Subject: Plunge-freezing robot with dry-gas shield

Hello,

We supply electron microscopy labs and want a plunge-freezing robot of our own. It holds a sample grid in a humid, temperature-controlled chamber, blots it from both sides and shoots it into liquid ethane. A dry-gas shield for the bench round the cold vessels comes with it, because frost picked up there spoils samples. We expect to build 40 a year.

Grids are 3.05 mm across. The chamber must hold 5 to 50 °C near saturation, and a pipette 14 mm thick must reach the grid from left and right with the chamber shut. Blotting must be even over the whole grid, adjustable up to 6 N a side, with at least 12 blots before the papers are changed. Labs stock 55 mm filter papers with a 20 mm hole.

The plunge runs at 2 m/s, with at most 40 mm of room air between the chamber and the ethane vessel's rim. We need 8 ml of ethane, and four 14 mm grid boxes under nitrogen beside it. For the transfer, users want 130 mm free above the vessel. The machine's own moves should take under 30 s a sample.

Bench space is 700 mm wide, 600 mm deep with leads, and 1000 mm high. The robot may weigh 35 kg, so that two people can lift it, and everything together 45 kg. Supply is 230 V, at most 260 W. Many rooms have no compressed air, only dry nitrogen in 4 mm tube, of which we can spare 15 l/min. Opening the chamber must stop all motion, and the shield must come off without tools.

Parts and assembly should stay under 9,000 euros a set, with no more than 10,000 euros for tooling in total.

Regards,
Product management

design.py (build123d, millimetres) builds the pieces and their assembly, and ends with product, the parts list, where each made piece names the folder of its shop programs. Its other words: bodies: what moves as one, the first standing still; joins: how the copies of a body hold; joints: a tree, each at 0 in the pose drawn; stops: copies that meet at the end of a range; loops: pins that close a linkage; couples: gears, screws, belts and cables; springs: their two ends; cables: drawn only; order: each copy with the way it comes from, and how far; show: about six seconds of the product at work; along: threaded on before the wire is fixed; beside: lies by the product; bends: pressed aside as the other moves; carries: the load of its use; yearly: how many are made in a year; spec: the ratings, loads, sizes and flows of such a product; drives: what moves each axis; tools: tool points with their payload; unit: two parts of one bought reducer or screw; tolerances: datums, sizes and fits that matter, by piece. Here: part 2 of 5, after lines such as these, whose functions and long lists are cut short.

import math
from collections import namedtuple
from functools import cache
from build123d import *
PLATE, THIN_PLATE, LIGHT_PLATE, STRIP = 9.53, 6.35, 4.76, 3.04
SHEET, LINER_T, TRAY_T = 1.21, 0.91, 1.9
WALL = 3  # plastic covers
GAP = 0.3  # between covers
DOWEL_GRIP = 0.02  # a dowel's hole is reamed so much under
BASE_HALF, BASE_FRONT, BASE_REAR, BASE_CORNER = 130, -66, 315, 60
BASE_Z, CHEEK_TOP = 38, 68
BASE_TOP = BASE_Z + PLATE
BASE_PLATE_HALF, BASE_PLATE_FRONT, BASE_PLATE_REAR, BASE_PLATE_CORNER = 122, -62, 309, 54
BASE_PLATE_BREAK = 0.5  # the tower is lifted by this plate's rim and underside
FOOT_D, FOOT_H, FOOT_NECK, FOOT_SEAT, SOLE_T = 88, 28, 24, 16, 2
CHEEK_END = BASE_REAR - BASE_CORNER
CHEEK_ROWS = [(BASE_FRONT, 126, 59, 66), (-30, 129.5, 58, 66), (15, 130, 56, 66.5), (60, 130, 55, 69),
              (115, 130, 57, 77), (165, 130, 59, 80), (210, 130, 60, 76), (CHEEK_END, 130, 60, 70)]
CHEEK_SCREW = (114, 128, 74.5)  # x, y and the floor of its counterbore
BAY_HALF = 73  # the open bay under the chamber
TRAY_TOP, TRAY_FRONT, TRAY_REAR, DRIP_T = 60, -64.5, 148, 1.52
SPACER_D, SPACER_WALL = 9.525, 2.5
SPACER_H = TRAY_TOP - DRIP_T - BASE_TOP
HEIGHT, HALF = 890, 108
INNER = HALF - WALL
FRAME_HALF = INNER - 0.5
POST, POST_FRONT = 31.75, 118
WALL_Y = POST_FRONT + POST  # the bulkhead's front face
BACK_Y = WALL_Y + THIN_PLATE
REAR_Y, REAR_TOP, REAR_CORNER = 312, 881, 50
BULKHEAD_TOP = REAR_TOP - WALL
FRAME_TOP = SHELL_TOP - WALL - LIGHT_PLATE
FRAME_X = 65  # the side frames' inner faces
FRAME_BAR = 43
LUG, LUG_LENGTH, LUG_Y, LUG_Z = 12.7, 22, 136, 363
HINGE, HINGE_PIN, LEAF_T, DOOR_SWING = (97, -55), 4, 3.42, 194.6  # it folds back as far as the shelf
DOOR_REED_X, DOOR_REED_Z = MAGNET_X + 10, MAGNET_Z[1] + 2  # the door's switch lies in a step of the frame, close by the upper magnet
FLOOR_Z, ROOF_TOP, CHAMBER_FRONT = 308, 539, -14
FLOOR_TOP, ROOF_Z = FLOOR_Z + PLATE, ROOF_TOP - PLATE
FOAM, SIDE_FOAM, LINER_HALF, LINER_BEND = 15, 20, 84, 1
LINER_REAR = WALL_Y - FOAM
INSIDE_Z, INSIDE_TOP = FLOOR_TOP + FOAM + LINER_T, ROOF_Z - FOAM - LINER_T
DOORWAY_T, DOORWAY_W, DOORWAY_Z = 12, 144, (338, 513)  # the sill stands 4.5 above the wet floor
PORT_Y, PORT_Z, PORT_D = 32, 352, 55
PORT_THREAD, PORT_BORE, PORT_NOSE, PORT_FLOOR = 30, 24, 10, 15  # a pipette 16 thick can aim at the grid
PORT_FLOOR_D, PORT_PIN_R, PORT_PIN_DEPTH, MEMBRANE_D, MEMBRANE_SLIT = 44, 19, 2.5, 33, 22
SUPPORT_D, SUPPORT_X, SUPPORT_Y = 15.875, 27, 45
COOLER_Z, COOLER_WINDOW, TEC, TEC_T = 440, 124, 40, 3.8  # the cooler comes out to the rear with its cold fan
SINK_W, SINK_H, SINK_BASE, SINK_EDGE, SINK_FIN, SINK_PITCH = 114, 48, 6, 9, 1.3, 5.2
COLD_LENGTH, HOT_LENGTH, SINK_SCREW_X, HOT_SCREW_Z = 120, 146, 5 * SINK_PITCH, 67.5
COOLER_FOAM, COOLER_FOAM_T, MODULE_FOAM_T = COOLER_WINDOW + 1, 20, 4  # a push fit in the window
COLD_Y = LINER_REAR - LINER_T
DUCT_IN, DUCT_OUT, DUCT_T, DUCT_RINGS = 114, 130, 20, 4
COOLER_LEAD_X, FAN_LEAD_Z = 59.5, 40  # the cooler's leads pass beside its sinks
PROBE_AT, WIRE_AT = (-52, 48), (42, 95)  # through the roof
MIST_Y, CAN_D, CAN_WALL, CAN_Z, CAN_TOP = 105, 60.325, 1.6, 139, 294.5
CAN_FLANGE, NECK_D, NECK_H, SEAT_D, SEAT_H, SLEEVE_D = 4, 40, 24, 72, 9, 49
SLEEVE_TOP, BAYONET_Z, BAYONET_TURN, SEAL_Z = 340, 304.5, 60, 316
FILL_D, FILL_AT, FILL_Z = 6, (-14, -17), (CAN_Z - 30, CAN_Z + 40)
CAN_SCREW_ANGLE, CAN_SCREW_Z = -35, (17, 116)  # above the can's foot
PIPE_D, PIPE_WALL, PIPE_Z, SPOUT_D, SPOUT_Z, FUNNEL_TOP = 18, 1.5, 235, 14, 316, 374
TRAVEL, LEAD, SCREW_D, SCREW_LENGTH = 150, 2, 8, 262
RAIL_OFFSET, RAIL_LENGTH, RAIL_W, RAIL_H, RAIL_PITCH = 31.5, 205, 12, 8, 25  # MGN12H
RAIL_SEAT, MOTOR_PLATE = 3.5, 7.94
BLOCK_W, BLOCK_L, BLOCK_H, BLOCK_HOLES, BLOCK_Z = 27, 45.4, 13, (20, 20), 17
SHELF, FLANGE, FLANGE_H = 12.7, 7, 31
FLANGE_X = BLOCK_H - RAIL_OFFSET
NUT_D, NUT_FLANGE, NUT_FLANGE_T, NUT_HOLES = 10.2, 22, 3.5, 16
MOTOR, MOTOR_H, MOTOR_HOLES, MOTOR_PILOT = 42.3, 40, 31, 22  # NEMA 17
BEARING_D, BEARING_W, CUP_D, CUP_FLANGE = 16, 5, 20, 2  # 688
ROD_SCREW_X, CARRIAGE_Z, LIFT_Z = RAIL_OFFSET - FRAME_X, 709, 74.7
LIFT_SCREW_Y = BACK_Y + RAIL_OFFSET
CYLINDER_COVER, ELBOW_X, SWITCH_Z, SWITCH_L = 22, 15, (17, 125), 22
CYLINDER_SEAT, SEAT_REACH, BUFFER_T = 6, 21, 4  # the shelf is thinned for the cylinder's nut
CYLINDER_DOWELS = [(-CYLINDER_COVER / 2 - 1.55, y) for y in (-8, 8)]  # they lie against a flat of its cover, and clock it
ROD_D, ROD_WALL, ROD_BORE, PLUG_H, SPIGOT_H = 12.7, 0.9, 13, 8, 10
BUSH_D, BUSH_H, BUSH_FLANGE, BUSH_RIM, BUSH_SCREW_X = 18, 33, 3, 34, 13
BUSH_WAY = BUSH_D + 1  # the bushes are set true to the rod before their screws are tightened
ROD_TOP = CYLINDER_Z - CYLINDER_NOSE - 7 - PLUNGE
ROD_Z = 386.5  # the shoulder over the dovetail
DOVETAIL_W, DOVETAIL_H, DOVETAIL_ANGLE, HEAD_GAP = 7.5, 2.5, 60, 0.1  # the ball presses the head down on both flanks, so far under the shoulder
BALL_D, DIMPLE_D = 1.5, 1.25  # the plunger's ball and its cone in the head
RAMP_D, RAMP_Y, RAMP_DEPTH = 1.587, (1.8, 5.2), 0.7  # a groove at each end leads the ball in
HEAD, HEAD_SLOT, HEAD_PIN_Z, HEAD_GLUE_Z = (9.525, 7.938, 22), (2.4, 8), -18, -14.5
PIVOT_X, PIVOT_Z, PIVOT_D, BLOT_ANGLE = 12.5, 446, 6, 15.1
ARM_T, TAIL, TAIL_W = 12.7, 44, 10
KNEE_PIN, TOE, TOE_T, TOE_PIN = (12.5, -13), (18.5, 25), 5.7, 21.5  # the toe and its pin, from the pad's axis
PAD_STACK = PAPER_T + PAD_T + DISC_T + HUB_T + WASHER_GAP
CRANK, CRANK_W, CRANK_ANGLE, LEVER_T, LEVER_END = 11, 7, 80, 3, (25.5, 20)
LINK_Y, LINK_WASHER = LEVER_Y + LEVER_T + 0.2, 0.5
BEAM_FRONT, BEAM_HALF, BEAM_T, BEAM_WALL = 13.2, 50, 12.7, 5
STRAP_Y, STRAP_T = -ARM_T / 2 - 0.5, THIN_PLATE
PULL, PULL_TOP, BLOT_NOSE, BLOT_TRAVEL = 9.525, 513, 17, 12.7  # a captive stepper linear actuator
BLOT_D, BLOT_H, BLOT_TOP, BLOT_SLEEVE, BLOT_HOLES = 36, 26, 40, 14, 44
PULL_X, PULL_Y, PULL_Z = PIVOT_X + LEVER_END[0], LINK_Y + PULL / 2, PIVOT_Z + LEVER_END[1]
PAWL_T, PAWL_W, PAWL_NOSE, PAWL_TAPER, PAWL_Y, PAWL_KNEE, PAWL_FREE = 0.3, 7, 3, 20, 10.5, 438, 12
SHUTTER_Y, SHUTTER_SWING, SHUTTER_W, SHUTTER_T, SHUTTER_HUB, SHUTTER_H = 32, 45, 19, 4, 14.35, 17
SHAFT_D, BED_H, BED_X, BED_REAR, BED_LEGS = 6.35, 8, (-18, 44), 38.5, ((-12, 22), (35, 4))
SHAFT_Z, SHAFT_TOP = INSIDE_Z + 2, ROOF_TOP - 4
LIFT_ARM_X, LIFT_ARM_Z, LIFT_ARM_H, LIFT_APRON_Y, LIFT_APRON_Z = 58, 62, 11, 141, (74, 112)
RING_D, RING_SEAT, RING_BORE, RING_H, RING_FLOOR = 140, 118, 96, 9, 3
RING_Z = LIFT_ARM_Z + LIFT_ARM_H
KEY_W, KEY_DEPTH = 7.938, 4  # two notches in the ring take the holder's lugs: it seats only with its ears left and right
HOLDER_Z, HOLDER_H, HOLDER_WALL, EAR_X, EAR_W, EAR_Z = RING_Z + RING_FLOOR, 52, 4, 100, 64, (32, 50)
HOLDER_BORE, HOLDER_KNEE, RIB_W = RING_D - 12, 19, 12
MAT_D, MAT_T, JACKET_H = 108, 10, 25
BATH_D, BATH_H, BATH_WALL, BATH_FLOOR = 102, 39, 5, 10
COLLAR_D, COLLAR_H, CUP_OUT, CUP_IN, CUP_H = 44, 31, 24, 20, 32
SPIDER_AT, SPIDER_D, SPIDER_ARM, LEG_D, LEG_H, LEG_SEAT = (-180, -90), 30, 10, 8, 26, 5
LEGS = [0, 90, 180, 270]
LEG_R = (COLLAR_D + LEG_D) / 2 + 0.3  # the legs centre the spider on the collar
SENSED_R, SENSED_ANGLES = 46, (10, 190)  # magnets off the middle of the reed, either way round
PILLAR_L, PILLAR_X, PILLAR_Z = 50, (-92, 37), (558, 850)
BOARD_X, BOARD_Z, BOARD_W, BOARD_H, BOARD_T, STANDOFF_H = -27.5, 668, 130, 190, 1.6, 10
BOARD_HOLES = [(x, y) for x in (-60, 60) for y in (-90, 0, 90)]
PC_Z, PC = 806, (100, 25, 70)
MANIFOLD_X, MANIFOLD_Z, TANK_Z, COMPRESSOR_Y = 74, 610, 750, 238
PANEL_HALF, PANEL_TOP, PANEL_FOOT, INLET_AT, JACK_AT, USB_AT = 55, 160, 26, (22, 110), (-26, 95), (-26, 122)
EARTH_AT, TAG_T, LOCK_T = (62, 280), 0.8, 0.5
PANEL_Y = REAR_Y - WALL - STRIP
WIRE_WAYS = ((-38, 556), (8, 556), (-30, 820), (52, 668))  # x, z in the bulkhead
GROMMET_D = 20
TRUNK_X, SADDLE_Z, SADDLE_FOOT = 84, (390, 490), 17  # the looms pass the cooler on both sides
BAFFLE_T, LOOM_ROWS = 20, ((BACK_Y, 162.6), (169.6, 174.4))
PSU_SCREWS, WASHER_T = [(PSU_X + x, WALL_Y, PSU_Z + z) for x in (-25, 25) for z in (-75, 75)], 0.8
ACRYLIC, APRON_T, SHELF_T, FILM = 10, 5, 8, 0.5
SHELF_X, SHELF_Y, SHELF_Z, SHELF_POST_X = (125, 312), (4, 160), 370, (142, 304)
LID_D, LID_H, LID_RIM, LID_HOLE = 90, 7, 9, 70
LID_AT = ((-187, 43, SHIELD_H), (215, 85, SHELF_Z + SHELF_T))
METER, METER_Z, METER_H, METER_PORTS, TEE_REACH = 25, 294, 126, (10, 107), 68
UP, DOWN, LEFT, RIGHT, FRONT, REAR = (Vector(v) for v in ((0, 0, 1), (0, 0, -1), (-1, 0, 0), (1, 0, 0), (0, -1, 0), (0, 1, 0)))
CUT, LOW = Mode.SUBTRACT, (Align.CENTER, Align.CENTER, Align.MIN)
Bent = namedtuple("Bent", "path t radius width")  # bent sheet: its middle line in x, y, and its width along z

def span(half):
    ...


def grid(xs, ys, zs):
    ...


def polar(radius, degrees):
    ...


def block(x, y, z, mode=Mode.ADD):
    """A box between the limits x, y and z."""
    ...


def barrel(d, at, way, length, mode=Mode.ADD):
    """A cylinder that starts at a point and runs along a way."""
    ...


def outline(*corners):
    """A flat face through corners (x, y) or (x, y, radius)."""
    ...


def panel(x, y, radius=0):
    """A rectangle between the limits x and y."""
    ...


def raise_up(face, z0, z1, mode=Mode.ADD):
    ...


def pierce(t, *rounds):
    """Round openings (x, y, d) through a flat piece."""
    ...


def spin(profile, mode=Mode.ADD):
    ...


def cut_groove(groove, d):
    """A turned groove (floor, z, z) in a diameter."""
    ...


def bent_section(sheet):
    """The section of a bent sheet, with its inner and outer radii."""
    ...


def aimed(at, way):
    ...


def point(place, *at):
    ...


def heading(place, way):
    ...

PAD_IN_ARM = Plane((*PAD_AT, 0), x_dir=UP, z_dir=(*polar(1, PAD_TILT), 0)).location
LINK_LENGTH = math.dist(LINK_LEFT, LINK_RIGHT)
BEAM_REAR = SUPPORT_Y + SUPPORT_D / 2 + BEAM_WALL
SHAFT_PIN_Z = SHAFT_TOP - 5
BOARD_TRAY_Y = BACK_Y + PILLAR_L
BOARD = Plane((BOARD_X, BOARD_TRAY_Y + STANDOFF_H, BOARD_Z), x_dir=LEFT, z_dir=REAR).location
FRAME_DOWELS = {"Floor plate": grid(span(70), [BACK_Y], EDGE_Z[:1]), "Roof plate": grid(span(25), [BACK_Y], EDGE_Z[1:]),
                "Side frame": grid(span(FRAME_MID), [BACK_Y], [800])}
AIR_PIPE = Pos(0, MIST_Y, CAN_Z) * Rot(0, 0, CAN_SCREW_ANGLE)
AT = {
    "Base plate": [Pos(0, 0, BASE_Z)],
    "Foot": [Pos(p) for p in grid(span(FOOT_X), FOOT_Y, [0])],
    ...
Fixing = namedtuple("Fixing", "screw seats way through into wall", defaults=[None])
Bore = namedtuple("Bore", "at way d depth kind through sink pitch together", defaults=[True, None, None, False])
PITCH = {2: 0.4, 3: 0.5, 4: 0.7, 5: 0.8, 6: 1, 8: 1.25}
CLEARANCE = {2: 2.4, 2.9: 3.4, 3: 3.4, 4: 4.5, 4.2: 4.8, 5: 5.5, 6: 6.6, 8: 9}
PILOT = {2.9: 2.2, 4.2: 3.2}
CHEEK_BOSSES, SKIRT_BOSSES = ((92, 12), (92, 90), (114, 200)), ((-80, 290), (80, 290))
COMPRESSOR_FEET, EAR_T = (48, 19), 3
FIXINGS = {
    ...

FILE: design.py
    **{f"rear shell {k}": Fixing("ISO7380 M4x12 black", [(side * HALF, LUG_Y, LUG_Z)], LEFT * side, [("Rear shell", WALL)], "Shell lug", LUG) for k,
       side in ((1, -1), (2, 1))},
    "rear shell": Fixing("ISO7380 M3x6", grid(span(40), [REAR_Y], [PANEL_TOP - 8]), FRONT, [("Rear shell", WALL)], "Connector panel", STRIP),
    "rear cap": Fixing("ISO7380 M3x8", grid(span(60), [WALL_Y + THIN_PLATE / 2], [REAR_TOP]), DOWN, [("Rear cap", WALL)], "Bulkhead"),
    # electrics and air
    "supply": Fixing("ISO7380 M4x10", [(x, y - WASHER_T, z) for x, y, z in PSU_SCREWS], REAR, [(None, WASHER_T), ("Bulkhead", THIN_PLATE)],
                     "Power supply"),  # its case takes 3 of thread at most
    "saddles": Fixing("ISO7380 M4x8", [point(at, -SADDLE_FOOT, 2, 0) for at in AT["Cable saddle"]], FRONT, [("Cable saddle", 2)], "Bulkhead",
                      THIN_PLATE),
    "pillars": Fixing("ISO4762 M4x16", grid(PILLAR_X, [WALL_Y], PILLAR_Z), REAR, [("Bulkhead", THIN_PLATE)], "Tray pillar"),
    "board tray": Fixing("ISO7380 M4x8", grid(PILLAR_X, [BOARD_TRAY_Y + TRAY_T], PILLAR_Z), FRONT, [("Board tray", TRAY_T)], "Tray pillar"),
    "board": Fixing("ISO7380 M3x8", [point(BOARD, x, y, BOARD_T) for x, y in BOARD_HOLES], FRONT, [], None),
    "computer": Fixing("ISO7380 M3x6", grid([BOARD_X + x for x in span(40)], [BOARD_TRAY_Y], [PC_Z + z for z in span(25)]), REAR,
                       [("Board tray", TRAY_T)], "Computer"),
    "valves": Fixing("ISO7380 M4x8", grid([MANIFOLD_X + 14], [BACK_Y + EAR_T], [MANIFOLD_Z + z for z in span(28)]), FRONT, [("Valve block", EAR_T)],
                     "Bulkhead", THIN_PLATE),
    "tank": Fixing("ISO7380 M4x8", grid([MANIFOLD_X + 14], [BACK_Y + EAR_T], [TANK_Z + z for z in span(68)]), FRONT, [("Air tank", EAR_T)],
                   "Bulkhead", THIN_PLATE),
    "compressor": Fixing("ISO7380 M4x12", grid(span(COMPRESSOR_FEET[0]), [COMPRESSOR_Y + y for y in span(COMPRESSOR_FEET[1])], [BASE_TOP + EAR_T]),
                         DOWN, [("Compressor", EAR_T)], "Base plate", PLATE),
    "panel": Fixing("ISO7380 M4x12", grid(span(36), [REAR_Y - WALL - PANEL_FOOT + 7], [BASE_TOP + STRIP]), DOWN, [("Connector panel", STRIP)],
                    "Base plate", PLATE),
    "inlet": Fixing("ISO7380 M3x6", grid([INLET_AT[0] + x for x in span(19)], [PANEL_Y + STRIP + EAR_T], [INLET_AT[1]]), FRONT,
                    [("Mains inlet", EAR_T)], "Connector panel", STRIP),
    "earth": Fixing("ISO7380 M4x8", [(*EARTH_AT, BASE_TOP + TAG_T + LOCK_T)], DOWN, [(None, LOCK_T), ("Earth tag", TAG_T)], "Base plate", PLATE),
    # shield
    **{f"lid {k}": Fixing("ISO7380 M3x14", [(x + u, y + v, z + LID_H) for u, v in (polar((LID_D - LID_RIM) / 2, a) for a in (0, 120, 240))], DOWN,
                          [("Gas lid", LID_H)], into, t)
       for k, (x, y, z), into, t in zip((1, 2), LID_AT, ("Left deck", "Shelf"), (ACRYLIC, SHELF_T))},
    "flowmeter": Fixing("ISO7380 M4x16", grid([SHELF_POST_X[1]], [METER / 2 + 2], (322, 356)), RIGHT, [("Shelf post", SHELF_T)], "Flowmeter"),
}

# The frame is screwed up square first. Then one drill and one reamer go from the rear through the bulkhead into each plate,
# and the dowel is pressed into both
DOWELLING = [Fixing("ISO2338 4x14", seats, FRONT, [("Bulkhead", THIN_PLATE)], piece) for piece, seats in FRAME_DOWELS.items()]

# Drilled and reamed seats, and threads that take other things than screws
BORES = {
    "Floor plate": [Bore((0, 0, PLATE), DOWN, BUSH_WAY, PLATE, "drill")],
    "Roof plate": [Bore((0, 0, PLATE), DOWN, BUSH_WAY, PLATE, "drill"), Bore((ROD_SCREW_X, 0, PLATE), DOWN, CUP_D, PLATE, "drill"),
                   Bore((PULL_X, PULL_Y, PLATE), DOWN, BLOT_SLEEVE + 0.5, PLATE, "drill"), Bore((*PROBE_AT, PLATE), DOWN, 12, PLATE, "tap", pitch=1)],
    "Hinge leaf": [Bore((0, 0, LEAF_T), DOWN, HINGE_PIN - DOWEL_GRIP, LEAF_T, "ream")],
    "Rod bush": [Bore((x, 0, -BUSH_FLANGE), UP, 4, BUSH_FLANGE, "clear") for x in span(BUSH_SCREW_X)],
    "Motor plate": [Bore((0, 0, MOTOR_PLATE), DOWN, MOTOR_PILOT + 0.5, MOTOR_PLATE, "clear")],
    "Rod carriage": [Bore((-ROD_SCREW_X, 0, 0), DOWN, 16.5, SHELF, "clear"), Bore((0, 0, 0), DOWN, NUT_D + 0.4, SHELF, "clear"),
                     *[Bore((x - ROD_SCREW_X, y, 0), DOWN, 3 - DOWEL_GRIP, SHELF, "ream") for x, y in CYLINDER_DOWELS]],
    "Lift carriage": [Bore((0, 0, 0), DOWN, NUT_D + 0.4, SHELF, "clear")],
    "Cross beam": [*[Bore((x, BEAM_FRONT, 0), REAR, PIVOT_D, 10, "ream", False) for x in span(PIVOT_X)],
                   *[Bore((x, SUPPORT_Y, BEAM_T / 2), DOWN, 16, BEAM_T, "ream") for x in span(SUPPORT_X)],
                   *[Bore((x, BEAM_REAR, 0), FRONT, CLEARANCE[4], BEAM_WALL + 1, "clear") for x in span(SUPPORT_X)],
                   Bore((0, SHUTTER_Y, BEAM_T / 2), DOWN, 8, BEAM_T, "clear")],
    "Blot arm": [Bore((0, 0, ARM_T / 2), DOWN, PIVOT_D, ARM_T, "ream"),
                 *[Bore((*at, ARM_T / 2), DOWN, 3 - DOWEL_GRIP, ARM_T, "ream") for at in ((0, TAIL), KNEE_PIN)],
                 Bore(point(PAD_IN_ARM, 0, TOE_PIN, PAD_STACK), heading(PAD_IN_ARM, UP), 3 - DOWEL_GRIP, 7, "ream")],
    "Arm toe": [Bore(point(PAD_IN_ARM, ARM_T / 2, TOE_PIN, PAD_STACK), heading(PAD_IN_ARM, DOWN), 3 - DOWEL_GRIP, TOE_T, "ream")],
    "Mirror link": [Bore((x, 0, LEVER_T), DOWN, 4.02, LEVER_T, "ream") for x in (0, LINK_LENGTH)],
    "Pull rod": [Bore((0, 0, PULL_TOP - PULL_Z), DOWN, 4, 11, "tap", False)],
    "Rod tip": [Bore((0, 0, -DOVETAIL_H), UP, 3, 8, "tap", False)],
    "Side port": [Bore((x, 0, PORT_FLOOR), DOWN, 3, PORT_PIN_DEPTH, "clear", False) for x in span(PORT_PIN_R)],  # for a pin spanner
    "Spider": [Bore((*polar(LEG_R, angle), 0), UP, LEG_SEAT, LIGHT_PLATE, "ream") for angle in LEGS],
    "Shutter": [Bore((0, 0, SHUTTER_H), DOWN, 6.4, SHUTTER_H, "clear", sink=9), Bore((0, -SHUTTER_HUB / 2, 11), REAR, 3.1, 5, "clear")],
    "Shutter shaft": [Bore((0, 0, SHAFT_TOP - SHAFT_Z), DOWN, 4, 11, "ream", False),
                      Bore((-SHAFT_D / 2, 0, SHAFT_PIN_Z - SHAFT_Z), RIGHT, 2 - DOWEL_GRIP, SHAFT_D, "ream")],
    "Tweezer head": [Bore((-HEAD[0] / 2, 0, HEAD_PIN_Z), RIGHT, 2 - DOWEL_GRIP, HEAD[0], "ream"),
                     Bore((-HEAD[0] / 2, 0, HEAD_GLUE_Z), RIGHT, 2, HEAD[0], "clear"),  # adhesive goes in here
                     Bore((0, 0, -DOVETAIL_H), DOWN, 0.8, 0.6, "clear", False, DIMPLE_D)],
    "Humidifier can": [Bore((*polar(CAN_D / 2, CAN_SCREW_ANGLE), z), heading(AIR_PIPE, LEFT), CLEARANCE[2.9], 3, "clear") for z in CAN_SCREW_Z],
    "Humidifier base": [Bore((*FILL_AT, SPIGOT_H), DOWN, FILL_D + 0.3, SPIGOT_H + CAN_FLANGE, "clear")],
    "Humidifier neck": [Bore((side * NECK_D / 2, 0, BAYONET_Z - CAN_TOP), LEFT * side, 3 - DOWEL_GRIP, 5, "ream") for side in (-1, 1)],
    "Board tray": [Bore((BOARD_X - x, BOARD_Z + y, TRAY_T), DOWN, 4.2, TRAY_T, "clear") for x, y in BOARD_HOLES],
    "Connector panel": [Bore((PANEL_Y + STRIP, z, x + PANEL_HALF), LEFT, d, STRIP, "tap", pitch=1) for (x, z), d in ((JACK_AT, 8), (USB_AT, 16))],
}


def screw_size(screw):
    """Standard, diameter and length of a screw."""
    standard, size = screw.split()[:2]
    return (standard, *(float(v) for v in size.lstrip("M").split("x")))


@cache
def holes(piece):
    """All drilled holes of a piece, in its own coordinates."""
    found = {}
    for f in [*FIXINGS.values(), *DOWELLING]:
        standard, d, length = screw_size(f.screw)
        for k, seat in enumerate(map(Vector, f.seats)):
            into, start, mine = f.into[2 * k // len(f.seats)] if isinstance(f.into, tuple) else f.into, 0, []
            for name, t in f.through:
                if name == piece and standard == "ISO2338":
                    mine.append(Bore(seat, f.way, d - DOWEL_GRIP, t, "ream", together=True))
                elif name == piece:
                    mine.append(Bore(seat + f.way * start, f.way, CLEARANCE[d], t, "clear",
                                     sink=round(2.24 * d, 2) if standard == "ISO10642" else None))
                start += t
            if into == piece and standard == "TAPPING":
                mine.append(Bore(seat + f.way * start, f.way, PILOT[d], length - start + 1, "clear", False))
            elif into == piece and standard == "ISO2338":
                mine.append(Bore(seat + f.way * start, f.way, d - DOWEL_GRIP, math.ceil(length - start + 1), "ream", False, together=True))
            elif into == piece:
                mine.append(Bore(seat + f.way * start, f.way, d, f.wall or math.ceil(2 * (length - start + 1.5 * PITCH[d])) / 2, "tap", bool(f.wall)))
            for h in mine:
                back = min(AT[piece], key=lambda at: (at.position - h.at).length).inverse()
                h = h._replace(at=Vector(point(back, *h.at)), way=heading(back, h.way))
                key = (*(round(v + 0.001, 2) + 0 for v in h.at + h.way * h.depth * h.through / 2), h.d)
                found[key] = max(found.get(key, h), h, key=lambda hole: hole.depth)
    return [*found.values(), *(h._replace(at=Vector(h.at)) for h in BORES.get(piece, []))]


def tap_drill(hole):
    """Diameter and depth of the hole that is drilled for a thread."""
    pitch = hole.pitch or PITCH[hole.d]
    return round(hole.d - pitch + 0.001, 1), hole.depth + 2 * pitch


def drill(piece, bought=False):
    """Cuts a piece's holes: countersinks, threads at their major diameter, and the drill's point in blind ones."""
    cutters = []
    for h in holes(piece):
        r, mouth = h.d / 2, 0.02 if h.through else 0
        steps = [(r, -mouth), (r, h.depth + mouth)]
        if h.sink:
            steps[:1] = [(h.sink / 2, -mouth), (h.sink / 2, 0), (r, h.sink / 2 - r)]
        end = steps[-1][1]
        if not (h.through or bought):
            if h.kind == "tap":
                core, deep = tap_drill(h)
                steps += [(core / 2, h.depth), (core / 2, deep)]
            end = steps[-1][1] + 0.6 * steps[-1][0]
        section = Face(Wire.make_polygon([(x, 0, z) for x, z in ((0, -mouth), *steps, (0, end))]))
        cutters.append(aimed(h.at, h.way) * Solid.revolve(section, 360, Axis.Z))
    add(cutters, mode=CUT)


def tapped(piece):
    """The tapped holes of a piece, as the product lists them."""
    return [thread(False, h.d, h.pitch or PITCH[h.d], h.at, h.at + h.way * h.depth) for h in holes(piece) if h.kind == "tap"]


def thread(male, d, pitch, start, end):
    return {"male": male, "d": d, "pitch": pitch, "from": list(start), "to": list(end)}


# ---------------------------------------------------------------- base and frame
def base_plate_blank():
    x, front, rear = BASE_PLATE_HALF, BASE_PLATE_FRONT, BASE_PLATE_REAR
    with BuildPart() as blank:
        raise_up(outline((-x, front, 12), (x, front, 12), (x, rear, BASE_PLATE_CORNER), (-x, rear, BASE_PLATE_CORNER)), 0, PLATE)
        pierce(PLATE, (0, LIFT_SCREW_Y, CUP_D))
    return blank.part


def open_threads():
    """The base plate's threads that take a screw from above, and lie open on its underside."""
    return [h for h in holes("Base plate") if h.way == DOWN]


def make_base_plate():
    with BuildPart() as plate:
        add(base_plate_blank())
        under, top = plate.faces().filter_by(Plane.XY).sort_by(Axis.Z)
        chamfer([*under.edges(), *top.outer_wire().edges()], BASE_PLATE_BREAK)
        drill("Base plate")
        for h in open_threads():
            with Locations((h.at.X, h.at.Y, 0)):
                Cone(h.d / 2 + BASE_PLATE_BREAK, 0, h.d / 2 + BASE_PLATE_BREAK, align=LOW, mode=CUT)
    return plate.part


FOOT_PROFILE = [(11, SOLE_T), (FOOT_D, SOLE_T, 1), (FOOT_D, FOOT_H - 7), (FOOT_D - 4, FOOT_H - 2), (FOOT_D - 14, FOOT_H), (FOOT_NECK, FOOT_H),
                (FOOT_NECK, BASE_Z, 0.5), (CLEARANCE[6], BASE_Z), (CLEARANCE[6], FOOT_SEAT), (11, FOOT_SEAT)]


def make_foot():
    with BuildPart() as foot:
        spin(FOOT_PROFILE)
    return foot.part


def make_sole():
    with BuildPart() as sole:
        Cylinder(FOOT_D / 2 - 2, SOLE_T, align=LOW)
        Hole(FOOT_D / 4)
    return sole.part


def cheek_body(wall):
    """The cheek's flowing outside, or with a wall the room in it."""
    sections = []
    for y, half, shoulder, crest in CHEEK_ROWS:
        x, foot = BAY_HALF + GAP + wall, -wall
        corners = [(x, foot), (half - wall, foot), (half - wall, shoulder - BASE_Z - wall / 2), (HALF + 4 - wall / 2, crest - BASE_Z - wall),
                   (x, crest - BASE_Z - wall)]
        sections.append(Wire.make_polygon([(u, y, v) for u, v in corners]))
    return Solid.make_loft(sections)


@cache
def make_right_cheek():
    top, wide = CHEEK_TOP - BASE_Z, (0, BASE_HALF + 5)
    with BuildPart() as room:
        add(cheek_body(WALL))
        block((0, HALF + GAP + WALL), (BASE_FRONT, BASE_REAR), (top - WALL, 99), CUT)
        block((0, INNER + GAP + 2), (POST_FRONT - GAP - WALL, BASE_REAR), (-9, 99), CUT)
        block(wide, (BASE_FRONT - 1, BASE_FRONT + WALL), (-9, 99), CUT)
        block(wide, (CHEEK_END - WALL, BASE_REAR), (-9, 99), CUT)
        for x, y in (*CHEEK_BOSSES, CHEEK_SCREW[:2]):
            barrel(11, (x, y, -9), UP, 99, CUT)
    with BuildPart() as cheek:
        add(cheek_body(0))
        add(room.part, mode=CUT)
        block((0, HALF + GAP), (BASE_FRONT - 1, BASE_REAR), (top, 99), CUT)  # the ledge under the shell
        block((0, INNER + GAP), (POST_FRONT - GAP, BASE_REAR), (-9, 99), CUT)  # round the upright
        block((0, BASE_PLATE_HALF + GAP), (BASE_PLATE_FRONT - GAP, BASE_REAR), (-9, PLATE), CUT)
        barrel(6.2, Vector(CHEEK_SCREW) + DOWN * BASE_Z, UP, 20, CUT)
        drill("Right cheek")
    return cheek.part


def make_left_cheek():
    with BuildPart() as cheek:
        add(mirror(make_right_cheek(), Plane.YZ, mode=Mode.PRIVATE))
    return cheek.part


def rear_plan(half, rear, radius, front):
    return outline((-half, front), (half, front), (half, rear, radius), (-half, rear, radius))

def make_rear_skirt():
    top, start = CHEEK_TOP - BASE_Z, CHEEK_END - 20
    with BuildPart() as skirt:
        raise_up(rear_plan(BASE_HALF, BASE_REAR, BASE_CORNER, start), 0, top)
        chamfer(skirt.edges().group_by(Axis.Z)[-1], 2)
        raise_up(rear_plan(BASE_PLATE_HALF + 2, BASE_PLATE_REAR + 1, BASE_PLATE_CORNER + 1, start), 0, top - WALL, CUT)
        for x, y in SKIRT_BOSSES:
            barrel(13, (x, y, PLATE), UP, top - PLATE - 1)
            block((x - 3, x + 3), (y, y + 20), (PLATE, top - 1))
        raise_up(rear_plan(INNER + GAP, REAR_Y - WALL + GAP, REAR_CORNER - WALL, start), top - WALL, top, CUT)
        block(span(BASE_HALF), (start, CHEEK_END + GAP), (0, top), CUT)
        drill("Rear skirt")
    return skirt.part


def make_upright():
    with BuildPart() as upright:
        Box(POST, POST, FLOOR_Z - BASE_TOP, align=LOW)
        drill("Upright")
    return upright.part


def cut_arm_slots(t):
    """The ways of the two lift arms."""
    for side in (-1, 1):
        raise_up(panel((side * (LIFT_ARM_X - 4.5), side * (LIFT_ARM_X + THIN_PLATE + 2)), (LIFT_ARM_Z - 2, LIFT_APRON_Z[1] + TRAVEL), 2), 0, t, CUT)


def cooler_window(size=COOLER_WINDOW):
    return panel(span(size / 2), [COOLER_Z + z for z in span(size / 2)], 1)


def make_bulkhead():
    with BuildPart() as bulkhead:
        block(span(FRAME_HALF), (BASE_TOP, BULKHEAD_TOP), (0, THIN_PLATE))
        cut_arm_slots(THIN_PLATE)
        raise_up(cooler_window(), 0, THIN_PLATE, CUT)
        raise_up(panel((22, 38), (BASE_TOP - 5, BASE_TOP + 10), 3), 0, THIN_PLATE, CUT)  # the humidifier's lead
        pierce(THIN_PLATE, *[(x, z, GROMMET_D) for x, z in WIRE_WAYS])
        drill("Bulkhead")
    return bulkhead.part


def make_splash_plate():
    with BuildPart() as plate:
        block(span(BAY_HALF), (TRAY_TOP - 2.5, FLOOR_Z - 1), (0, SHEET))
        cut_arm_slots(SHEET)
        drill("Splash plate")
    return plate.part


DRIP_TRAY = Bent([(TRAY_FRONT + DRIP_T / 2, BASE_Z), (TRAY_FRONT + DRIP_T / 2, TRAY_TOP - DRIP_T / 2), (TRAY_REAR, TRAY_TOP - DRIP_T / 2)], DRIP_T,
                 1.6, 2 * BAY_HALF)


def make_drip_tray():
    with BuildPart() as tray:
        raise_up(bent_section(DRIP_TRAY), 0, DRIP_TRAY.width)
        barrel(GROMMET_D, (MIST_Y, TRAY_TOP, BAY_HALF), FRONT, DRIP_T, CUT)
        drill("Drip tray")
    return tray.part


def make_tray_spacer():
    with BuildPart() as spacer:
        Cylinder(SPACER_D / 2, SPACER_H, align=LOW)
        Hole(SPACER_D / 2 - SPACER_WALL)
    return spacer.part


def make_shell_lug():
    with BuildPart() as lug:
        block(span(LUG / 2), (-LUG_LENGTH, 0), span(LUG / 2))
        drill("Shell lug")
    return lug.part


def make_side_frame():
    front, step = CHAMBER_FRONT + 1, POST_FRONT - 3
    with BuildPart() as frame:
        raise_up(outline((front, ROOF_TOP), (WALL_Y, ROOF_TOP), (WALL_Y, BULKHEAD_TOP - 8), (step, BULKHEAD_TOP - 8, 4), (step, FRAME_TOP),
                         (front, FRAME_TOP)), 0, PLATE)
        raise_up(panel((front + FRAME_BAR, WALL_Y - 24), (ROOF_TOP + 22, FRAME_TOP - 28), 15), 0, PLATE, CUT)
        drill("Side frame")
    return frame.part


def make_top_plate():
    with BuildPart() as plate:
        raise_up(panel(span(FRAME_X + PLATE + 8), (CHAMBER_FRONT - 12, POST_FRONT - 3), 5), 0, LIGHT_PLATE)
        raise_up(panel(span(30), (-15, 85), 12), 0, LIGHT_PLATE, CUT)  # the cylinder's cap and its hose
        drill("Top plate")
    return plate.part


# ---------------------------------------------------------------- screw axes and lift
def motor_plate_plan():
    half = MOTOR / 2 + 1
    return outline((-RAIL_OFFSET, -half), (half, -half, 4), (half, half, 4), (-RAIL_OFFSET, half))


def make_motor_plate():  # its rear edge is milled square to its top, and gives the screw its direction
    with BuildPart() as plate:
        raise_up(motor_plate_plan(), 0, MOTOR_PLATE)
        drill("Motor plate")
    return plate.part


CUP_PROFILE = [(12, -6), (CUP_D - 0.4, -6, 0.5), (CUP_D - 0.4, 0), (CUP_D + 4, 0), (CUP_D + 4, CUP_FLANGE, 0.3),
               (BEARING_D - 0.01, CUP_FLANGE, 0.3), (BEARING_D - 0.01, CUP_FLANGE - BEARING_W), (12, CUP_FLANGE - BEARING_W)]


def make_bearing_cup():  # the screw centres it while its adhesive sets
    with BuildPart() as cup:
        spin(CUP_PROFILE)
    return cup.part


def rod_carriage_plan():
    nose = -ROD_SCREW_X + BLOCK_W / 2
    return outline((FLANGE_X, -BLOCK_W / 2), (nose, -BLOCK_W / 2, 10), (nose, BLOCK_W / 2, 10), (FLANGE_X, BLOCK_W / 2))


def lift_carriage_plan():
    return outline((FLANGE_X, -LIFT_ARM_X), (13, -LIFT_ARM_X, 2), (13, LIFT_ARM_X, 2), (FLANGE_X, LIFT_ARM_X))


def make_rod_carriage():
    with BuildPart() as carriage:
        raise_up(rod_carriage_plan(), -SHELF, 0)
        block((FLANGE_X, FLANGE_X + FLANGE), span(BLOCK_W / 2), (0, FLANGE_H))
        block((-ROD_SCREW_X - SEAT_REACH, -ROD_SCREW_X + SEAT_REACH), span(BLOCK_W), (-SHELF, -CYLINDER_SEAT), CUT)
        drill("Rod carriage")
    return carriage.part


def make_lift_carriage():
    with BuildPart() as carriage:
        raise_up(lift_carriage_plan(), -SHELF, 0)
        block((FLANGE_X, FLANGE_X + FLANGE), span(LIFT_ARM_X), (0, FLANGE_H))
        drill("Lift carriage")
    return carriage.part


def make_lift_arm():
    tail, top = LIFT_SCREW_Y + 13, LIFT_APRON_Z[1] - 4
    with BuildPart() as arm:
        raise_up(outline((-30, LIFT_ARM_Z, 3), (tail, LIFT_ARM_Z, 3), (tail, LIFT_Z + 2, 3), (BACK_Y + 8, top, 5), (LIFT_APRON_Y, top),
                         (LIFT_APRON_Y, RING_Z, 1), (-30, RING_Z)), 0, THIN_PLATE)
        drill("Lift arm")
    return arm.part


def make_lift_apron():
    x, (low, top), notch = BAY_HALF - 1, LIFT_APRON_Z, CAN_D / 2
    with BuildPart() as apron:
        raise_up(outline((-x, low + 1, 2), (x, low + 1, 2), (x, top, 2), (notch, top, 2), (notch, top - 14, 3), (-notch, top - 14, 3),
                         (-notch, top, 2), (-x, top, 2)), 0, SHEET)
        drill("Lift apron")
    return apron.part


RING_PROFILE = [(RING_BORE, 0), (RING_D, 0, 0.5), (RING_D, RING_H, 0.5), (RING_SEAT, RING_H, 0.5), (RING_SEAT, RING_FLOOR), (RING_BORE, RING_FLOOR)]


def make_lift_ring():
    with BuildPart() as ring:
        spin(RING_PROFILE)
        block(span(RING_D), span(KEY_W / 2), (RING_H - KEY_DEPTH, RING_H), CUT)
        drill("Lift ring")
    return ring.part


# ---------------------------------------------------------------- cryogen set
def make_holder():
    foot, w = RING_SEAT - 0.8, 2 * HOLDER_WALL
    with BuildPart() as holder:
        for side in (-1, 1):
            raise_up(panel((side * 50, side * EAR_X), span(EAR_W / 2), 11), *EAR_Z)
        fillet(holder.edges().group_by(Axis.Z)[-1], 2.5)
        for side in (-1, 1):
            raise_up(panel((side * (RING_D / 2 + 3), side * (EAR_X - 5)), span(EAR_W / 2 - 6), 6), EAR_Z[1] - 1, EAR_Z[1], CUT)
            raise_up(panel((side * 55, side * (EAR_X - 4)), span(EAR_W / 2 - 4), 7), EAR_Z[0], EAR_Z[1] - 5, CUT)  # finger hold
        spin([(0, 0), (foot, 0, 1), (foot, 8), (RING_D, HOLDER_KNEE), (RING_D, HOLDER_H, 1.5), (0, HOLDER_H)])
        block(span(RING_D / 2 - 4), span(KEY_W / 2 - 0.4), (RING_H - RING_FLOOR - KEY_DEPTH + 0.5, HOLDER_KNEE))  # the two lugs
        spin([(0, HOLDER_WALL), (foot - w, HOLDER_WALL), (foot - w, 10), (HOLDER_BORE, HOLDER_KNEE), (HOLDER_BORE, HOLDER_H), (0, HOLDER_H)], CUT)
        with PolarLocations((BATH_D + RING_D) / 4 - 1.5, 4):  # ribs that centre the bath
            with Locations((0, 0, HOLDER_WALL + MAT_T + 5)):
                Box((RING_D - BATH_D) / 2 - 3.8, RIB_W, HOLDER_H - MAT_T - 13, align=LOW)
        for angle in SENSED_ANGLES:  # the magnets that the lift senses
            barrel(10.4, (*polar(SENSED_R, angle), 0), UP, 3, CUT)
    return holder.part


def make_holder_mat():
    with BuildPart() as mat:
        Cylinder(MAT_D / 2, MAT_T, align=LOW)
    return mat.part


def make_bath_jacket():  # four of them fill the room between the holder's ribs
    with BuildPart() as jacket:
        Cylinder(HOLDER_BORE / 2, JACKET_H, align=LOW)
        Hole(BATH_D / 2 + GAP)
        block((RIB_W / 2, RING_D), (RIB_W / 2, RING_D), (0, JACKET_H), Mode.INTERSECT)
    return jacket.part


def make_nitrogen_bath():  # sealed with an epoxy paint
    shelf = BATH_H - 13
    with BuildPart() as bath:
        spin([(0, 0), (BATH_D, 0, 1), (BATH_D, BATH_H, 0.8), (BATH_D - 2 * BATH_WALL, BATH_H, 0.8), (BATH_D - 2 * BATH_WALL, BATH_WALL),
              (0, BATH_WALL)])
        barrel(COLLAR_D + 8, (0, 0, 1), UP, BATH_FLOOR + 2)
        with PolarLocations(COLLAR_D / 2 + 9.5, 4, start_angle=-20):  # seats of four grid boxes
            Cylinder(10, shelf, align=LOW)
            with Locations((0, 0, shelf - 6)):
                Cylinder(7.25, 6, align=LOW, mode=CUT)
        barrel(COLLAR_D + 0.6, (0, 0, BATH_FLOOR), UP, BATH_H, CUT)
        with PolarLocations(BATH_D / 2 - BATH_WALL, 2, start_angle=100):  # filling notches
            with Locations((0, 0, BATH_H - 4)):
                Box(5, 22, 4, align=LOW, mode=CUT)
    return bath.part


def make_cup_collar():
    """Keeps the nitrogen off the brass, with a closed room of still gas round it: once the spider is off, the ethane stays liquid."""
    bore, room = CUP_OUT + 0.9, COLLAR_D - 8
    with BuildPart() as collar:
        spin([(0, 0), (COLLAR_D, 0, 0.5), (COLLAR_D, COLLAR_H - 4, 1), (CUP_OUT + 9, COLLAR_H - 4), (CUP_OUT + 7, COLLAR_H), (bore, COLLAR_H),
              (bore, 22), (room, 22), (room, 6), (bore, 6), (bore, 4), (0, 4)])
        with PolarLocations(COLLAR_D / 2 + 3, 4, start_angle=30):  # flats to grip
            with Locations((0, 0, 17)):
                Box(10, 30, COLLAR_H, align=LOW, mode=CUT)
        with PolarLocations(COLLAR_D / 2 - 3.5, 4, start_angle=-15):  # dimples for the forceps that lift it
            with Locations((0, 0, COLLAR_H - 5.5)):
                Cylinder(1.5, 3, align=LOW, mode=CUT)
    return collar.part


ETHANE_PROFILE = [(0, 0), (CUP_OUT, 0, 0.5), (CUP_OUT, CUP_H, 0.3), (CUP_IN, CUP_H, 0.8), (CUP_IN, 2), (0, 2)]


def make_ethane_cup():
    with BuildPart() as cup:
        spin(ETHANE_PROFILE)
    return cup.part


def make_spider():  # lies on the cup with its legs in the nitrogen until the ethane has condensed, then waits behind the front wall
    with BuildPart() as spider:
        with BuildSketch():
            Circle(SPIDER_D / 2)
            for angle in LEGS[:2]:
                SlotCenterToCenter(2 * LEG_R, SPIDER_ARM, rotation=angle)
        extrude(amount=LIGHT_PLATE)
        pierce(LIGHT_PLATE, (0, 0, CUP_IN))
        drill("Spider")
    return spider.part


LEG_PROFILE = [(0, 0), (LEG_D, 0, 0.5), (LEG_D, LEG_H), (LEG_SEAT + 0.03, LEG_H), (LEG_SEAT + 0.03, LEG_H + 4.5, 0.3), (0, LEG_H + 4.5)]


def make_spider_leg():
    with BuildPart() as leg:
        spin(LEG_PROFILE)
    return leg.part


# ---------------------------------------------------------------- chamber
# What passes through the liner is sealed to it with silicone
SUPPORT_WAYS = [(x, SUPPORT_Y, SUPPORT_D + 0.6) for x in span(SUPPORT_X)]
FLOOR_WAYS = [(0, 0, BUSH_WAY), (0, MIST_Y, SLEEVE_D + 0.8), *SUPPORT_WAYS, *[(x, y, 11) for x, y in BED_LEGS]]
ROOF_WAYS = [(0, 0, BUSH_WAY), (0, SHUTTER_Y, 11), (PULL_X, PULL_Y, 17), (*PROBE_AT, 12.6), *SUPPORT_WAYS]


def make_floor_plate():
    with BuildPart() as plate:
        block(span(FRAME_HALF), (CHAMBER_FRONT, WALL_Y), (0, PLATE))
        pierce(PLATE, (0, MIST_Y, SLEEVE_D + 0.8))
        drill("Floor plate")
    return plate.part


def make_roof_plate():
    with BuildPart() as plate:
        block(span(FRAME_HALF), (CHAMBER_FRONT, WALL_Y), (0, PLATE))
        pierce(PLATE, (0, SHUTTER_Y, 10), (*WIRE_AT, GROMMET_D))
        drill("Roof plate")
    return plate.part


def lining(t, ways):
    with BuildPart() as layer:
        block(span(LINER_HALF), (CHAMBER_FRONT, LINER_REAR), (0, t))
        pierce(t, *ways)
    return layer.part


def make_floor_foam():
    return lining(FOAM, FLOOR_WAYS)


def make_roof_foam():
    return lining(FOAM, [*ROOF_WAYS, (*WIRE_AT, GROMMET_D + 6)])


def make_liner_floor():
    return lining(LINER_T, FLOOR_WAYS)


def make_liner_roof():
    return lining(LINER_T, [*ROOF_WAYS, (*WIRE_AT, GROMMET_D)])


def make_side_foam():
    with BuildPart() as foam:
        raise_up(outline((CHAMBER_FRONT, FLOOR_TOP), (WALL_Y - LUG_LENGTH - 1, FLOOR_TOP), (WALL_Y - LUG_LENGTH - 1, ROOF_Z),
                         (CHAMBER_FRONT, ROOF_Z)), 0, SIDE_FOAM)
        pierce(SIDE_FOAM, (PORT_Y, PORT_Z, PORT_D + 1))
    return foam.part


def make_rear_foam():
    with BuildPart() as foam:
        block(span(LINER_HALF), (FLOOR_TOP, ROOF_Z), (0, FOAM))
        raise_up(cooler_window(COOLER_FOAM), 0, FOAM, CUT)
    return foam.part


LINER_WALL = Bent([(x * (LINER_HALF - LINER_T / 2), y) for x,
                   y in ((-1, CHAMBER_FRONT), (-1, LINER_REAR - LINER_T / 2), (1, LINER_REAR - LINER_T / 2), (1, CHAMBER_FRONT))],
                  LINER_T, LINER_BEND, INSIDE_TOP - INSIDE_Z)


def make_liner_wall():
    with BuildPart() as liner:
        raise_up(bent_section(LINER_WALL), 0, LINER_WALL.width)
        barrel(PORT_THREAD + 0.6, (-HALF, PORT_Y, PORT_Z - INSIDE_Z), RIGHT, 2 * HALF, CUT)
        block(span(COOLER_WINDOW / 2), (COLD_Y - 1, WALL_Y), [COOLER_Z - INSIDE_Z + z for z in span(COOLER_WINDOW / 2)], CUT)
    return liner.part


def make_door_frame():
    with BuildPart() as frame:
        block(span(FRAME_HALF), (FLOOR_Z + GAP, ROOF_TOP - GAP), (0, DOORWAY_T))
        raise_up(panel(span(DOORWAY_W / 2), DOORWAY_Z, 4), 0, DOORWAY_T, CUT)
        raise_up(panel((-HALF, DOOR_REED_X + 14), (DOOR_REED_Z, ROOF_TOP + 2), 2), 0, DOORWAY_T, CUT)  # the switch's step
        drill("Door frame")
    return frame.part


def make_support_post():
    with BuildPart() as post:
        Cylinder(SUPPORT_D / 2, ROOF_Z - FLOOR_TOP, align=LOW)
        drill("Support post")
    return post.part


BUSH_PROFILE = [(ROD_BORE, -BUSH_FLANGE, 0.8), (BUSH_RIM, -BUSH_FLANGE, 0.3), (BUSH_RIM, 0), (BUSH_D, 0), (BUSH_D, BUSH_H, 0.5),
                (ROD_BORE, BUSH_H, 1.5)]


def make_rod_bush():  # guides the rod
    with BuildPart() as bush:
        spin(BUSH_PROFILE)
        drill("Rod bush")
    return bush.part


PORT_FACE = HALF - LINER_HALF + PORT_NOSE
PORT_PROFILE = [(PORT_BORE, 0), (PORT_THREAD, 0, 1), (PORT_THREAD, PORT_NOSE), (PORT_D, PORT_NOSE, 0.5), (PORT_D, PORT_FACE), (PORT_D + 4, PORT_FACE),
                (PORT_D + 4, PORT_FACE + 1.5), (PORT_D - 2, PORT_FACE + 1.5), (PORT_FLOOR_D, PORT_FLOOR), (PORT_BORE, PORT_FLOOR)]
PORT_NUT_H, PORT_RELIEF = 8, (PORT_THREAD - 2.3, PORT_NOSE - 2.5, PORT_NOSE)
PORT_NUT_PROFILE = [(PORT_THREAD, 0), (PORT_THREAD + 6, 0, 0.3), (PORT_THREAD + 6, PORT_NUT_H, 0.5), (PORT_THREAD, PORT_NUT_H)]


def make_side_port():  # its nose has a thread M30 x 1.5
    with BuildPart() as port:
        spin(PORT_PROFILE)
        cut_groove(PORT_RELIEF, PORT_THREAD)
        drill("Side port")
    return port.part


def make_port_nut():
    with BuildPart() as nut:
        spin(PORT_NUT_PROFILE)
    return nut.part


def make_port_membrane():  # a pipette's tip parts the cross slit
    with BuildPart() as membrane:
        Cylinder(MEMBRANE_D / 2, 1, align=LOW)
        for size in ((MEMBRANE_SLIT, 1, 1), (1, MEMBRANE_SLIT, 1)):
            Box(*size, align=LOW, mode=CUT)
    return membrane.part


def sink_corners():
    """The extruded section of both heat sinks: thick edge fins carry the fan, and two fins make way for screws."""
    x, edge = SINK_W / 2, SINK_W / 2 - SINK_EDGE
    corners = [(-x, 0), (x, 0), (x, SINK_H), (edge, SINK_H), (edge, SINK_BASE)]
    for k in (k for k in range(8, -9, -1) if abs(k) * SINK_PITCH != SINK_SCREW_X):
        right, left = k * SINK_PITCH + SINK_FIN / 2, k * SINK_PITCH - SINK_FIN / 2
        corners += [(right, SINK_BASE), (right, SINK_H), (left, SINK_H), (left, SINK_BASE)]
    return corners + [(-edge, SINK_BASE), (-edge, SINK_H), (-x, SINK_H)]


def heat_sink(name, length):
    with BuildPart() as sink:
        raise_up(outline(*sink_corners()), *span(length / 2))
        drill(name)
    return sink.part


def make_cold_sink():
    return heat_sink("Cold sink", COLD_LENGTH)


def make_hot_sink():
    return heat_sink("Hot sink", HOT_LENGTH)


COLD_BLOCK_T = BACK_Y - TEC_T - COLD_Y


def make_cold_block():  # carries the cold through the foam
    with BuildPart() as cold:
        block(span(TEC / 2), (0, COLD_BLOCK_T), span(TEC))
    return cold.part


def cooler_layer(t, channel):
    """Closed-cell foam that fills the window round block, modules and cut-out. Its notches for the leads are potted with silicone."""
    edge = COOLER_FOAM / 2
    with BuildPart() as layer:
        raise_up(panel(span(edge), span(edge), 1), 0, t)
        block(span(TEC / 2), span(TEC + 0.1), (0, t), CUT)
        block((-TEC / 2 - 11, 0), span(10.5), (0, t), CUT)
        for z in span(TEC / 2):  # the cold sink's screws
            block(span(SINK_SCREW_X + CLEARANCE[4] / 2), [z + v for v in span(CLEARANCE[4] / 2)], (0, t), CUT)
        block((-edge, 2 - COOLER_LEAD_X), (FAN_LEAD_Z - 2, FAN_LEAD_Z + 2), (0, t), CUT)
        if channel:
            block((0, edge), span(3.5), (0, t), CUT)
    return layer.part


def make_cooler_foam():
    return cooler_layer(COOLER_FOAM_T, False)


def make_module_foam():
    return cooler_layer(MODULE_FOAM_T, True)


def make_air_baffle():  # shuts the cooler's exhaust off from the lift's slots and the dry gas; the looms are puttied into it
    with BuildPart() as baffle:
        raise_up(rear_plan(INNER, REAR_Y - WALL, REAR_CORNER - WALL, BACK_Y), 0, BAFFLE_T)
        block(span(MOTOR / 2), (BACK_Y, LIFT_SCREW_Y + MOTOR / 2), (0, BAFFLE_T), CUT)
        for x in span(TRUNK_X):
            for row in LOOM_ROWS:
                block((x - 8, x + 8), row, (0, BAFFLE_T), CUT)
            block((x - 0.5, x + 0.5), (BACK_Y, LOOM_ROWS[1][0]), (0, BAFFLE_T), CUT)  # a slit to push them in by
    return baffle.part


def make_duct_ring():  # four of them lead room air from the rear shell to the hot fan
    with BuildPart() as ring:
        Cylinder(DUCT_OUT / 2, DUCT_T, align=LOW)
        Hole(DUCT_IN / 2)
    return ring.part


# ---------------------------------------------------------------- humidifier
CAN_PLUG = CAN_D - 2 * CAN_WALL - 0.3
CAN_BASE_PROFILE = [(12, -CAN_FLANGE), (CAN_D, -CAN_FLANGE, 0.5), (CAN_D, 0), (CAN_PLUG, 0), (CAN_PLUG, SPIGOT_H, 0.5), (12, SPIGOT_H)]
NECK_TOP, SEAL_GROOVE = CAN_FLANGE + NECK_H, (NECK_D - 4, SEAL_Z - CAN_TOP - 1.575, SEAL_Z - CAN_TOP + 1.575)
NECK_PROFILE = [(30, -6), (CAN_PLUG, -6, 0.5), (CAN_PLUG, 0), (CAN_D, 0), (CAN_D, CAN_FLANGE, 0.3), (NECK_D, CAN_FLANGE), (NECK_D, NECK_TOP, 1),
                (30, NECK_TOP, 0.5)]


def make_humidifier_can():
    with BuildPart() as can:
        Cylinder(CAN_D / 2, CAN_TOP - CAN_Z, align=LOW)
        Hole(CAN_D / 2 - CAN_WALL)
        drill("Humidifier can")
    return can.part


def make_humidifier_base():  # tapped M12 x 1 for the mist maker
    with BuildPart() as base:
        spin(CAN_BASE_PROFILE)
        drill("Humidifier base")
    return base.part


def make_humidifier_neck():
    with BuildPart() as neck:
        spin(NECK_PROFILE)
        cut_groove(SEAL_GROOVE, NECK_D)
        drill("Humidifier neck")
    return neck.part


def make_fill_tube():  # a standpipe: what stands above it is drawn back out, then a plug shuts it
    with BuildPart() as tube:
        Cylinder(FILL_D / 2, FILL_Z[1] - FILL_Z[0], align=LOW)
        Hole(FILL_D / 2 - 1)
    return tube.part


def make_air_pipe():  # leads the funnel's air down to the water, so that it carries the mist up round it
    wall, low, top = CAN_D / 2 - CAN_WALL, PIPE_Z - CAN_Z, CAN_TOP + NECK_TOP - CAN_Z
    with BuildPart() as pipe:
        barrel(PIPE_D, (0, 0, low), UP, top - low)
        block((0, wall), span(1.5), [CAN_SCREW_Z[1] + z for z in span(10)])
        block((wall - 3, wall), span(4), (CAN_SCREW_Z[0] - 5, CAN_SCREW_Z[1] + 10))
        for z in CAN_SCREW_Z:
            barrel(7, (wall, 0, z), LEFT, 11)
        barrel(2 * wall, (0, 0, 0), UP, top, Mode.INTERSECT)
        barrel(PIPE_D - 2 * PIPE_WALL, (0, 0, 0), UP, top, CUT)
        drill("Air pipe")
    return pipe.part


def make_humidifier_seat():
    pin_z, reach, bore, top = BAYONET_Z - FLOOR_Z, NECK_D / 2 + 3.6, NECK_D + 0.4, SLEEVE_TOP - FLOOR_Z
    with BuildPart() as seat:
        # the seal passes the bayonet untouched, and a cone of 20 degrees leads it in
        spin([(bore + 1, -SEAT_H, 0.8), (SEAT_D, -SEAT_H, 0.5), (SEAT_D, 0), (SLEEVE_D, 0), (SLEEVE_D, top, 0.5), (bore, top), (bore, 1.4),
              (bore + 1, 0)])
        with PolarLocations(SLEEVE_D / 2, 4):  # the chamber's floor drains into the can
            with Locations((0, 0, INSIDE_Z - FLOOR_Z - 0.3)):
                Box(12, 6, top, align=LOW, mode=CUT)
        barrel(2.5, (0, -SEAT_D / 2, -SEAT_H / 2), REAR, 3, CUT)  # the can's mark is turned to this hole
        for home in (0, 180):  # bayonet: up the notch, then along the groove
            groove = Plane.XZ * panel((NECK_D / 2 - 1, reach), (pin_z - 1.55, pin_z + 1.8))
            revolve(Rot(0, 0, home - BAYONET_TURN - 5) * groove, Axis.Z, BAYONET_TURN + 10, mode=CUT)
            raise_up(Rot(0, 0, home - BAYONET_TURN) * panel((NECK_D / 2 - 1, reach - 0.2), span(2)), -SEAT_H, pin_z + 1.7, CUT)
        drill("Humidifier seat")
    return seat.part


def funnel(wall):
    """The funnel under the cold sink, or with a wall the room in it."""
    mouth = panel(span(SINK_W / 2 + 2 - wall), (COLD_Y - SINK_H - MIST_Y - 2 + wall, COLD_Y - MIST_Y - 2.5 - wall), 6 - wall)
    throat, top = panel(span(10 - wall), span(10 - wall), 6 - wall), FUNNEL_TOP - SLEEVE_TOP
    return Solid.make_loft([(Pos(0, 0, z) * face).wire() for face, z in ((throat, 12 + wall), (mouth, top - 6 + wall), (mouth, top))], ruled=True)


def make_droplet_cover():  # lets mist out sideways; its funnel sends the cold sink's draught and drips down into the can
    spout = SPOUT_Z - SLEEVE_TOP
    with BuildPart() as cover:
        spin([(SLEEVE_D + 0.6, -5), (SLEEVE_D + 4.5, -5), (SLEEVE_D + 4.5, 14, 2), (0, 14), (0, spout), (SPOUT_D, spout, 0.8), (SPOUT_D, 11),
              (SLEEVE_D - 4, 11), (SLEEVE_D - 4, 0), (SLEEVE_D + 0.6, 0)])
        with PolarLocations(SLEEVE_D / 2, 6):
            with Locations((0, 0, 2)):
                Box(12, 16, 7, align=LOW, mode=CUT)
        add(funnel(0))
        add(funnel(2), mode=CUT)
        barrel(SPOUT_D - 2 * PIPE_WALL, (0, 0, spout), UP, FUNNEL_TOP - SPOUT_Z, CUT)
    return cover.part


# ---------------------------------------------------------------- rod and tweezer head
ROD_SPIGOT = ROD_D - 2 * ROD_WALL - 0.2  # the ends are bonded in a vee block
COUPLING_PROFILE = [(6, -SPIGOT_H), (ROD_SPIGOT, -SPIGOT_H, 0.5), (ROD_SPIGOT, 0), (ROD_D - 0.1, 0), (ROD_D - 0.1, PLUG_H, 1.5), (6, PLUG_H)]
TENON_D, TENON_W = 11, DOVETAIL_W - 2 * HEAD_GAP / math.tan(math.radians(DOVETAIL_ANGLE))
TIP_PROFILE = [(0, -DOVETAIL_H), (TENON_D, -DOVETAIL_H, 0.3), (TENON_D, 0), (ROD_D - 0.1, 0, 0.6), (ROD_D - 0.1, PLUG_H), (ROD_SPIGOT, PLUG_H),
               (ROD_SPIGOT, PLUG_H + SPIGOT_H, 0.5), (0, PLUG_H + SPIGOT_H)]


def dovetail(width, height):
    """Section in x and z, widest at the bottom."""
    neck = width / 2 - height / math.tan(math.radians(DOVETAIL_ANGLE))
    return Plane.XZ * outline((-width / 2, -height), (width / 2, -height), (neck, 0), (-neck, 0))


def make_buffer():  # soft rubber, 40 Shore: of the plunge's 0.28 J the cylinder's cushion takes 0.1, and this the rest in 1.3 mm
    with BuildPart() as buffer:
        raise_up(panel(span(CYLINDER_COVER / 2), span(BLOCK_W / 2), 3), 0, BUFFER_T)
        pierce(BUFFER_T, (0, 0, 16.5))
    return buffer.part


def make_rod_tube():
    with BuildPart() as tube:
        Cylinder(ROD_D / 2, ROD_TOP - ROD_Z - 2 * PLUG_H, align=LOW)
        Hole(ROD_D / 2 - ROD_WALL)
    return tube.part


def make_rod_coupling():  # tapped M6: the rod is turned until the grid stands parallel to the papers, and the piston's nut locks it
    with BuildPart() as coupling:
        spin(COUPLING_PROFILE)
    return coupling.part


def make_rod_tip():
    with BuildPart() as waste:
        block(span(TENON_D), span(TENON_D), (-DOVETAIL_H, 0))
        extrude(dovetail(TENON_W, DOVETAIL_H), amount=TENON_D, both=True, mode=CUT)
    with BuildPart() as tip:
        spin(TIP_PROFILE)
        add(waste.part, mode=CUT)
        drill("Rod tip")
    return tip.part


def make_tweezer_head():
    with BuildPart() as head:
        block(span(HEAD[0] / 2), span(HEAD[1] / 2), (-HEAD[2], 0))
        extrude(dovetail(DOVETAIL_W, DOVETAIL_H), amount=HEAD[1], both=True, mode=CUT)
        block(span(HEAD_SLOT[0] / 2), span(HEAD[1]), (-HEAD[2], HEAD_SLOT[1] - HEAD[2]), CUT)
        for side in (-1, 1):
            ramp = Vector(0, side * (RAMP_Y[1] - RAMP_Y[0]), -RAMP_DEPTH)
            barrel(RAMP_D, (0, side * RAMP_Y[0], RAMP_D / 2 - DOVETAIL_H), ramp, ramp.length, CUT)
        drill("Tweezer head")
    return head.part


# ---------------------------------------------------------------- blotting and shutter
def beam_plan():
    nose = PAWL_Y - PAWL_W / 2  # each end reaches forward to carry a pawl
    side = [(BEAM_HALF - 12, BEAM_FRONT, 9), (BEAM_HALF - 5.5, nose), (BEAM_HALF, nose), (BEAM_HALF, 21), (SUPPORT_X + 12, BEAM_REAR, 6)]
    return outline(*side, *[(-c[0], *c[1:]) for c in side[::-1]])


def make_cross_beam():
    with BuildPart() as beam:
        raise_up(beam_plan(), *span(BEAM_T / 2))
        drill("Cross beam")
    return beam.part


COLLAR_AT, STUB_AT = LINK_Y - STRAP_Y, BEAM_FRONT - STRAP_Y
PIVOT_PROFILE = [(0, 0), (PIVOT_D - 0.04, 0, 0.2), (PIVOT_D - 0.04, COLLAR_AT), (PIVOT_D + 1.8, COLLAR_AT), (PIVOT_D + 1.8, STUB_AT),
                 (PIVOT_D - 0.03, STUB_AT), (PIVOT_D - 0.03, STUB_AT + 8, 0.4), (0, STUB_AT + 8)]


def make_pivot_post():
    with BuildPart() as post:
        spin(PIVOT_PROFILE)
        drill("Pivot post")
    return post.part


def make_front_strap():
    with BuildPart() as strap:
        with BuildSketch():
            SlotCenterToCenter(2 * PIVOT_X, 10.5)
            Circle(6.5)
        extrude(amount=STRAP_T)
        drill("Front strap")
    return strap.part


def on_pad(v, depth):
    """A point of the arm's plan: v under the pad's axis, and so deep behind its paper."""
    return point(PAD_IN_ARM, 0, v, depth)[:2]

def arm_plan():
    """Tail, crank and leg; the leg's inner face stands square to the pad's axis."""
    w = TAIL_W / 2
    return outline((-w, TAIL + w, w - 0.5), (-w, -3, 5), (1.8, -14.2, 3), (7, -14.2, 6), (*on_pad(-20, PAD_STACK), 3),
                   (*on_pad(TOE[1] + 0.5, PAD_STACK), 1), (22.5, -64, 3.5), (25, -48, 20), (25, -15, 10), (w, 5, 10), (w, TAIL + w, w - 0.5))


def make_blot_arm():
    with BuildPart() as arm:
        raise_up(arm_plan(), *span(ARM_T / 2))
        drill("Blot arm")
    return arm.part
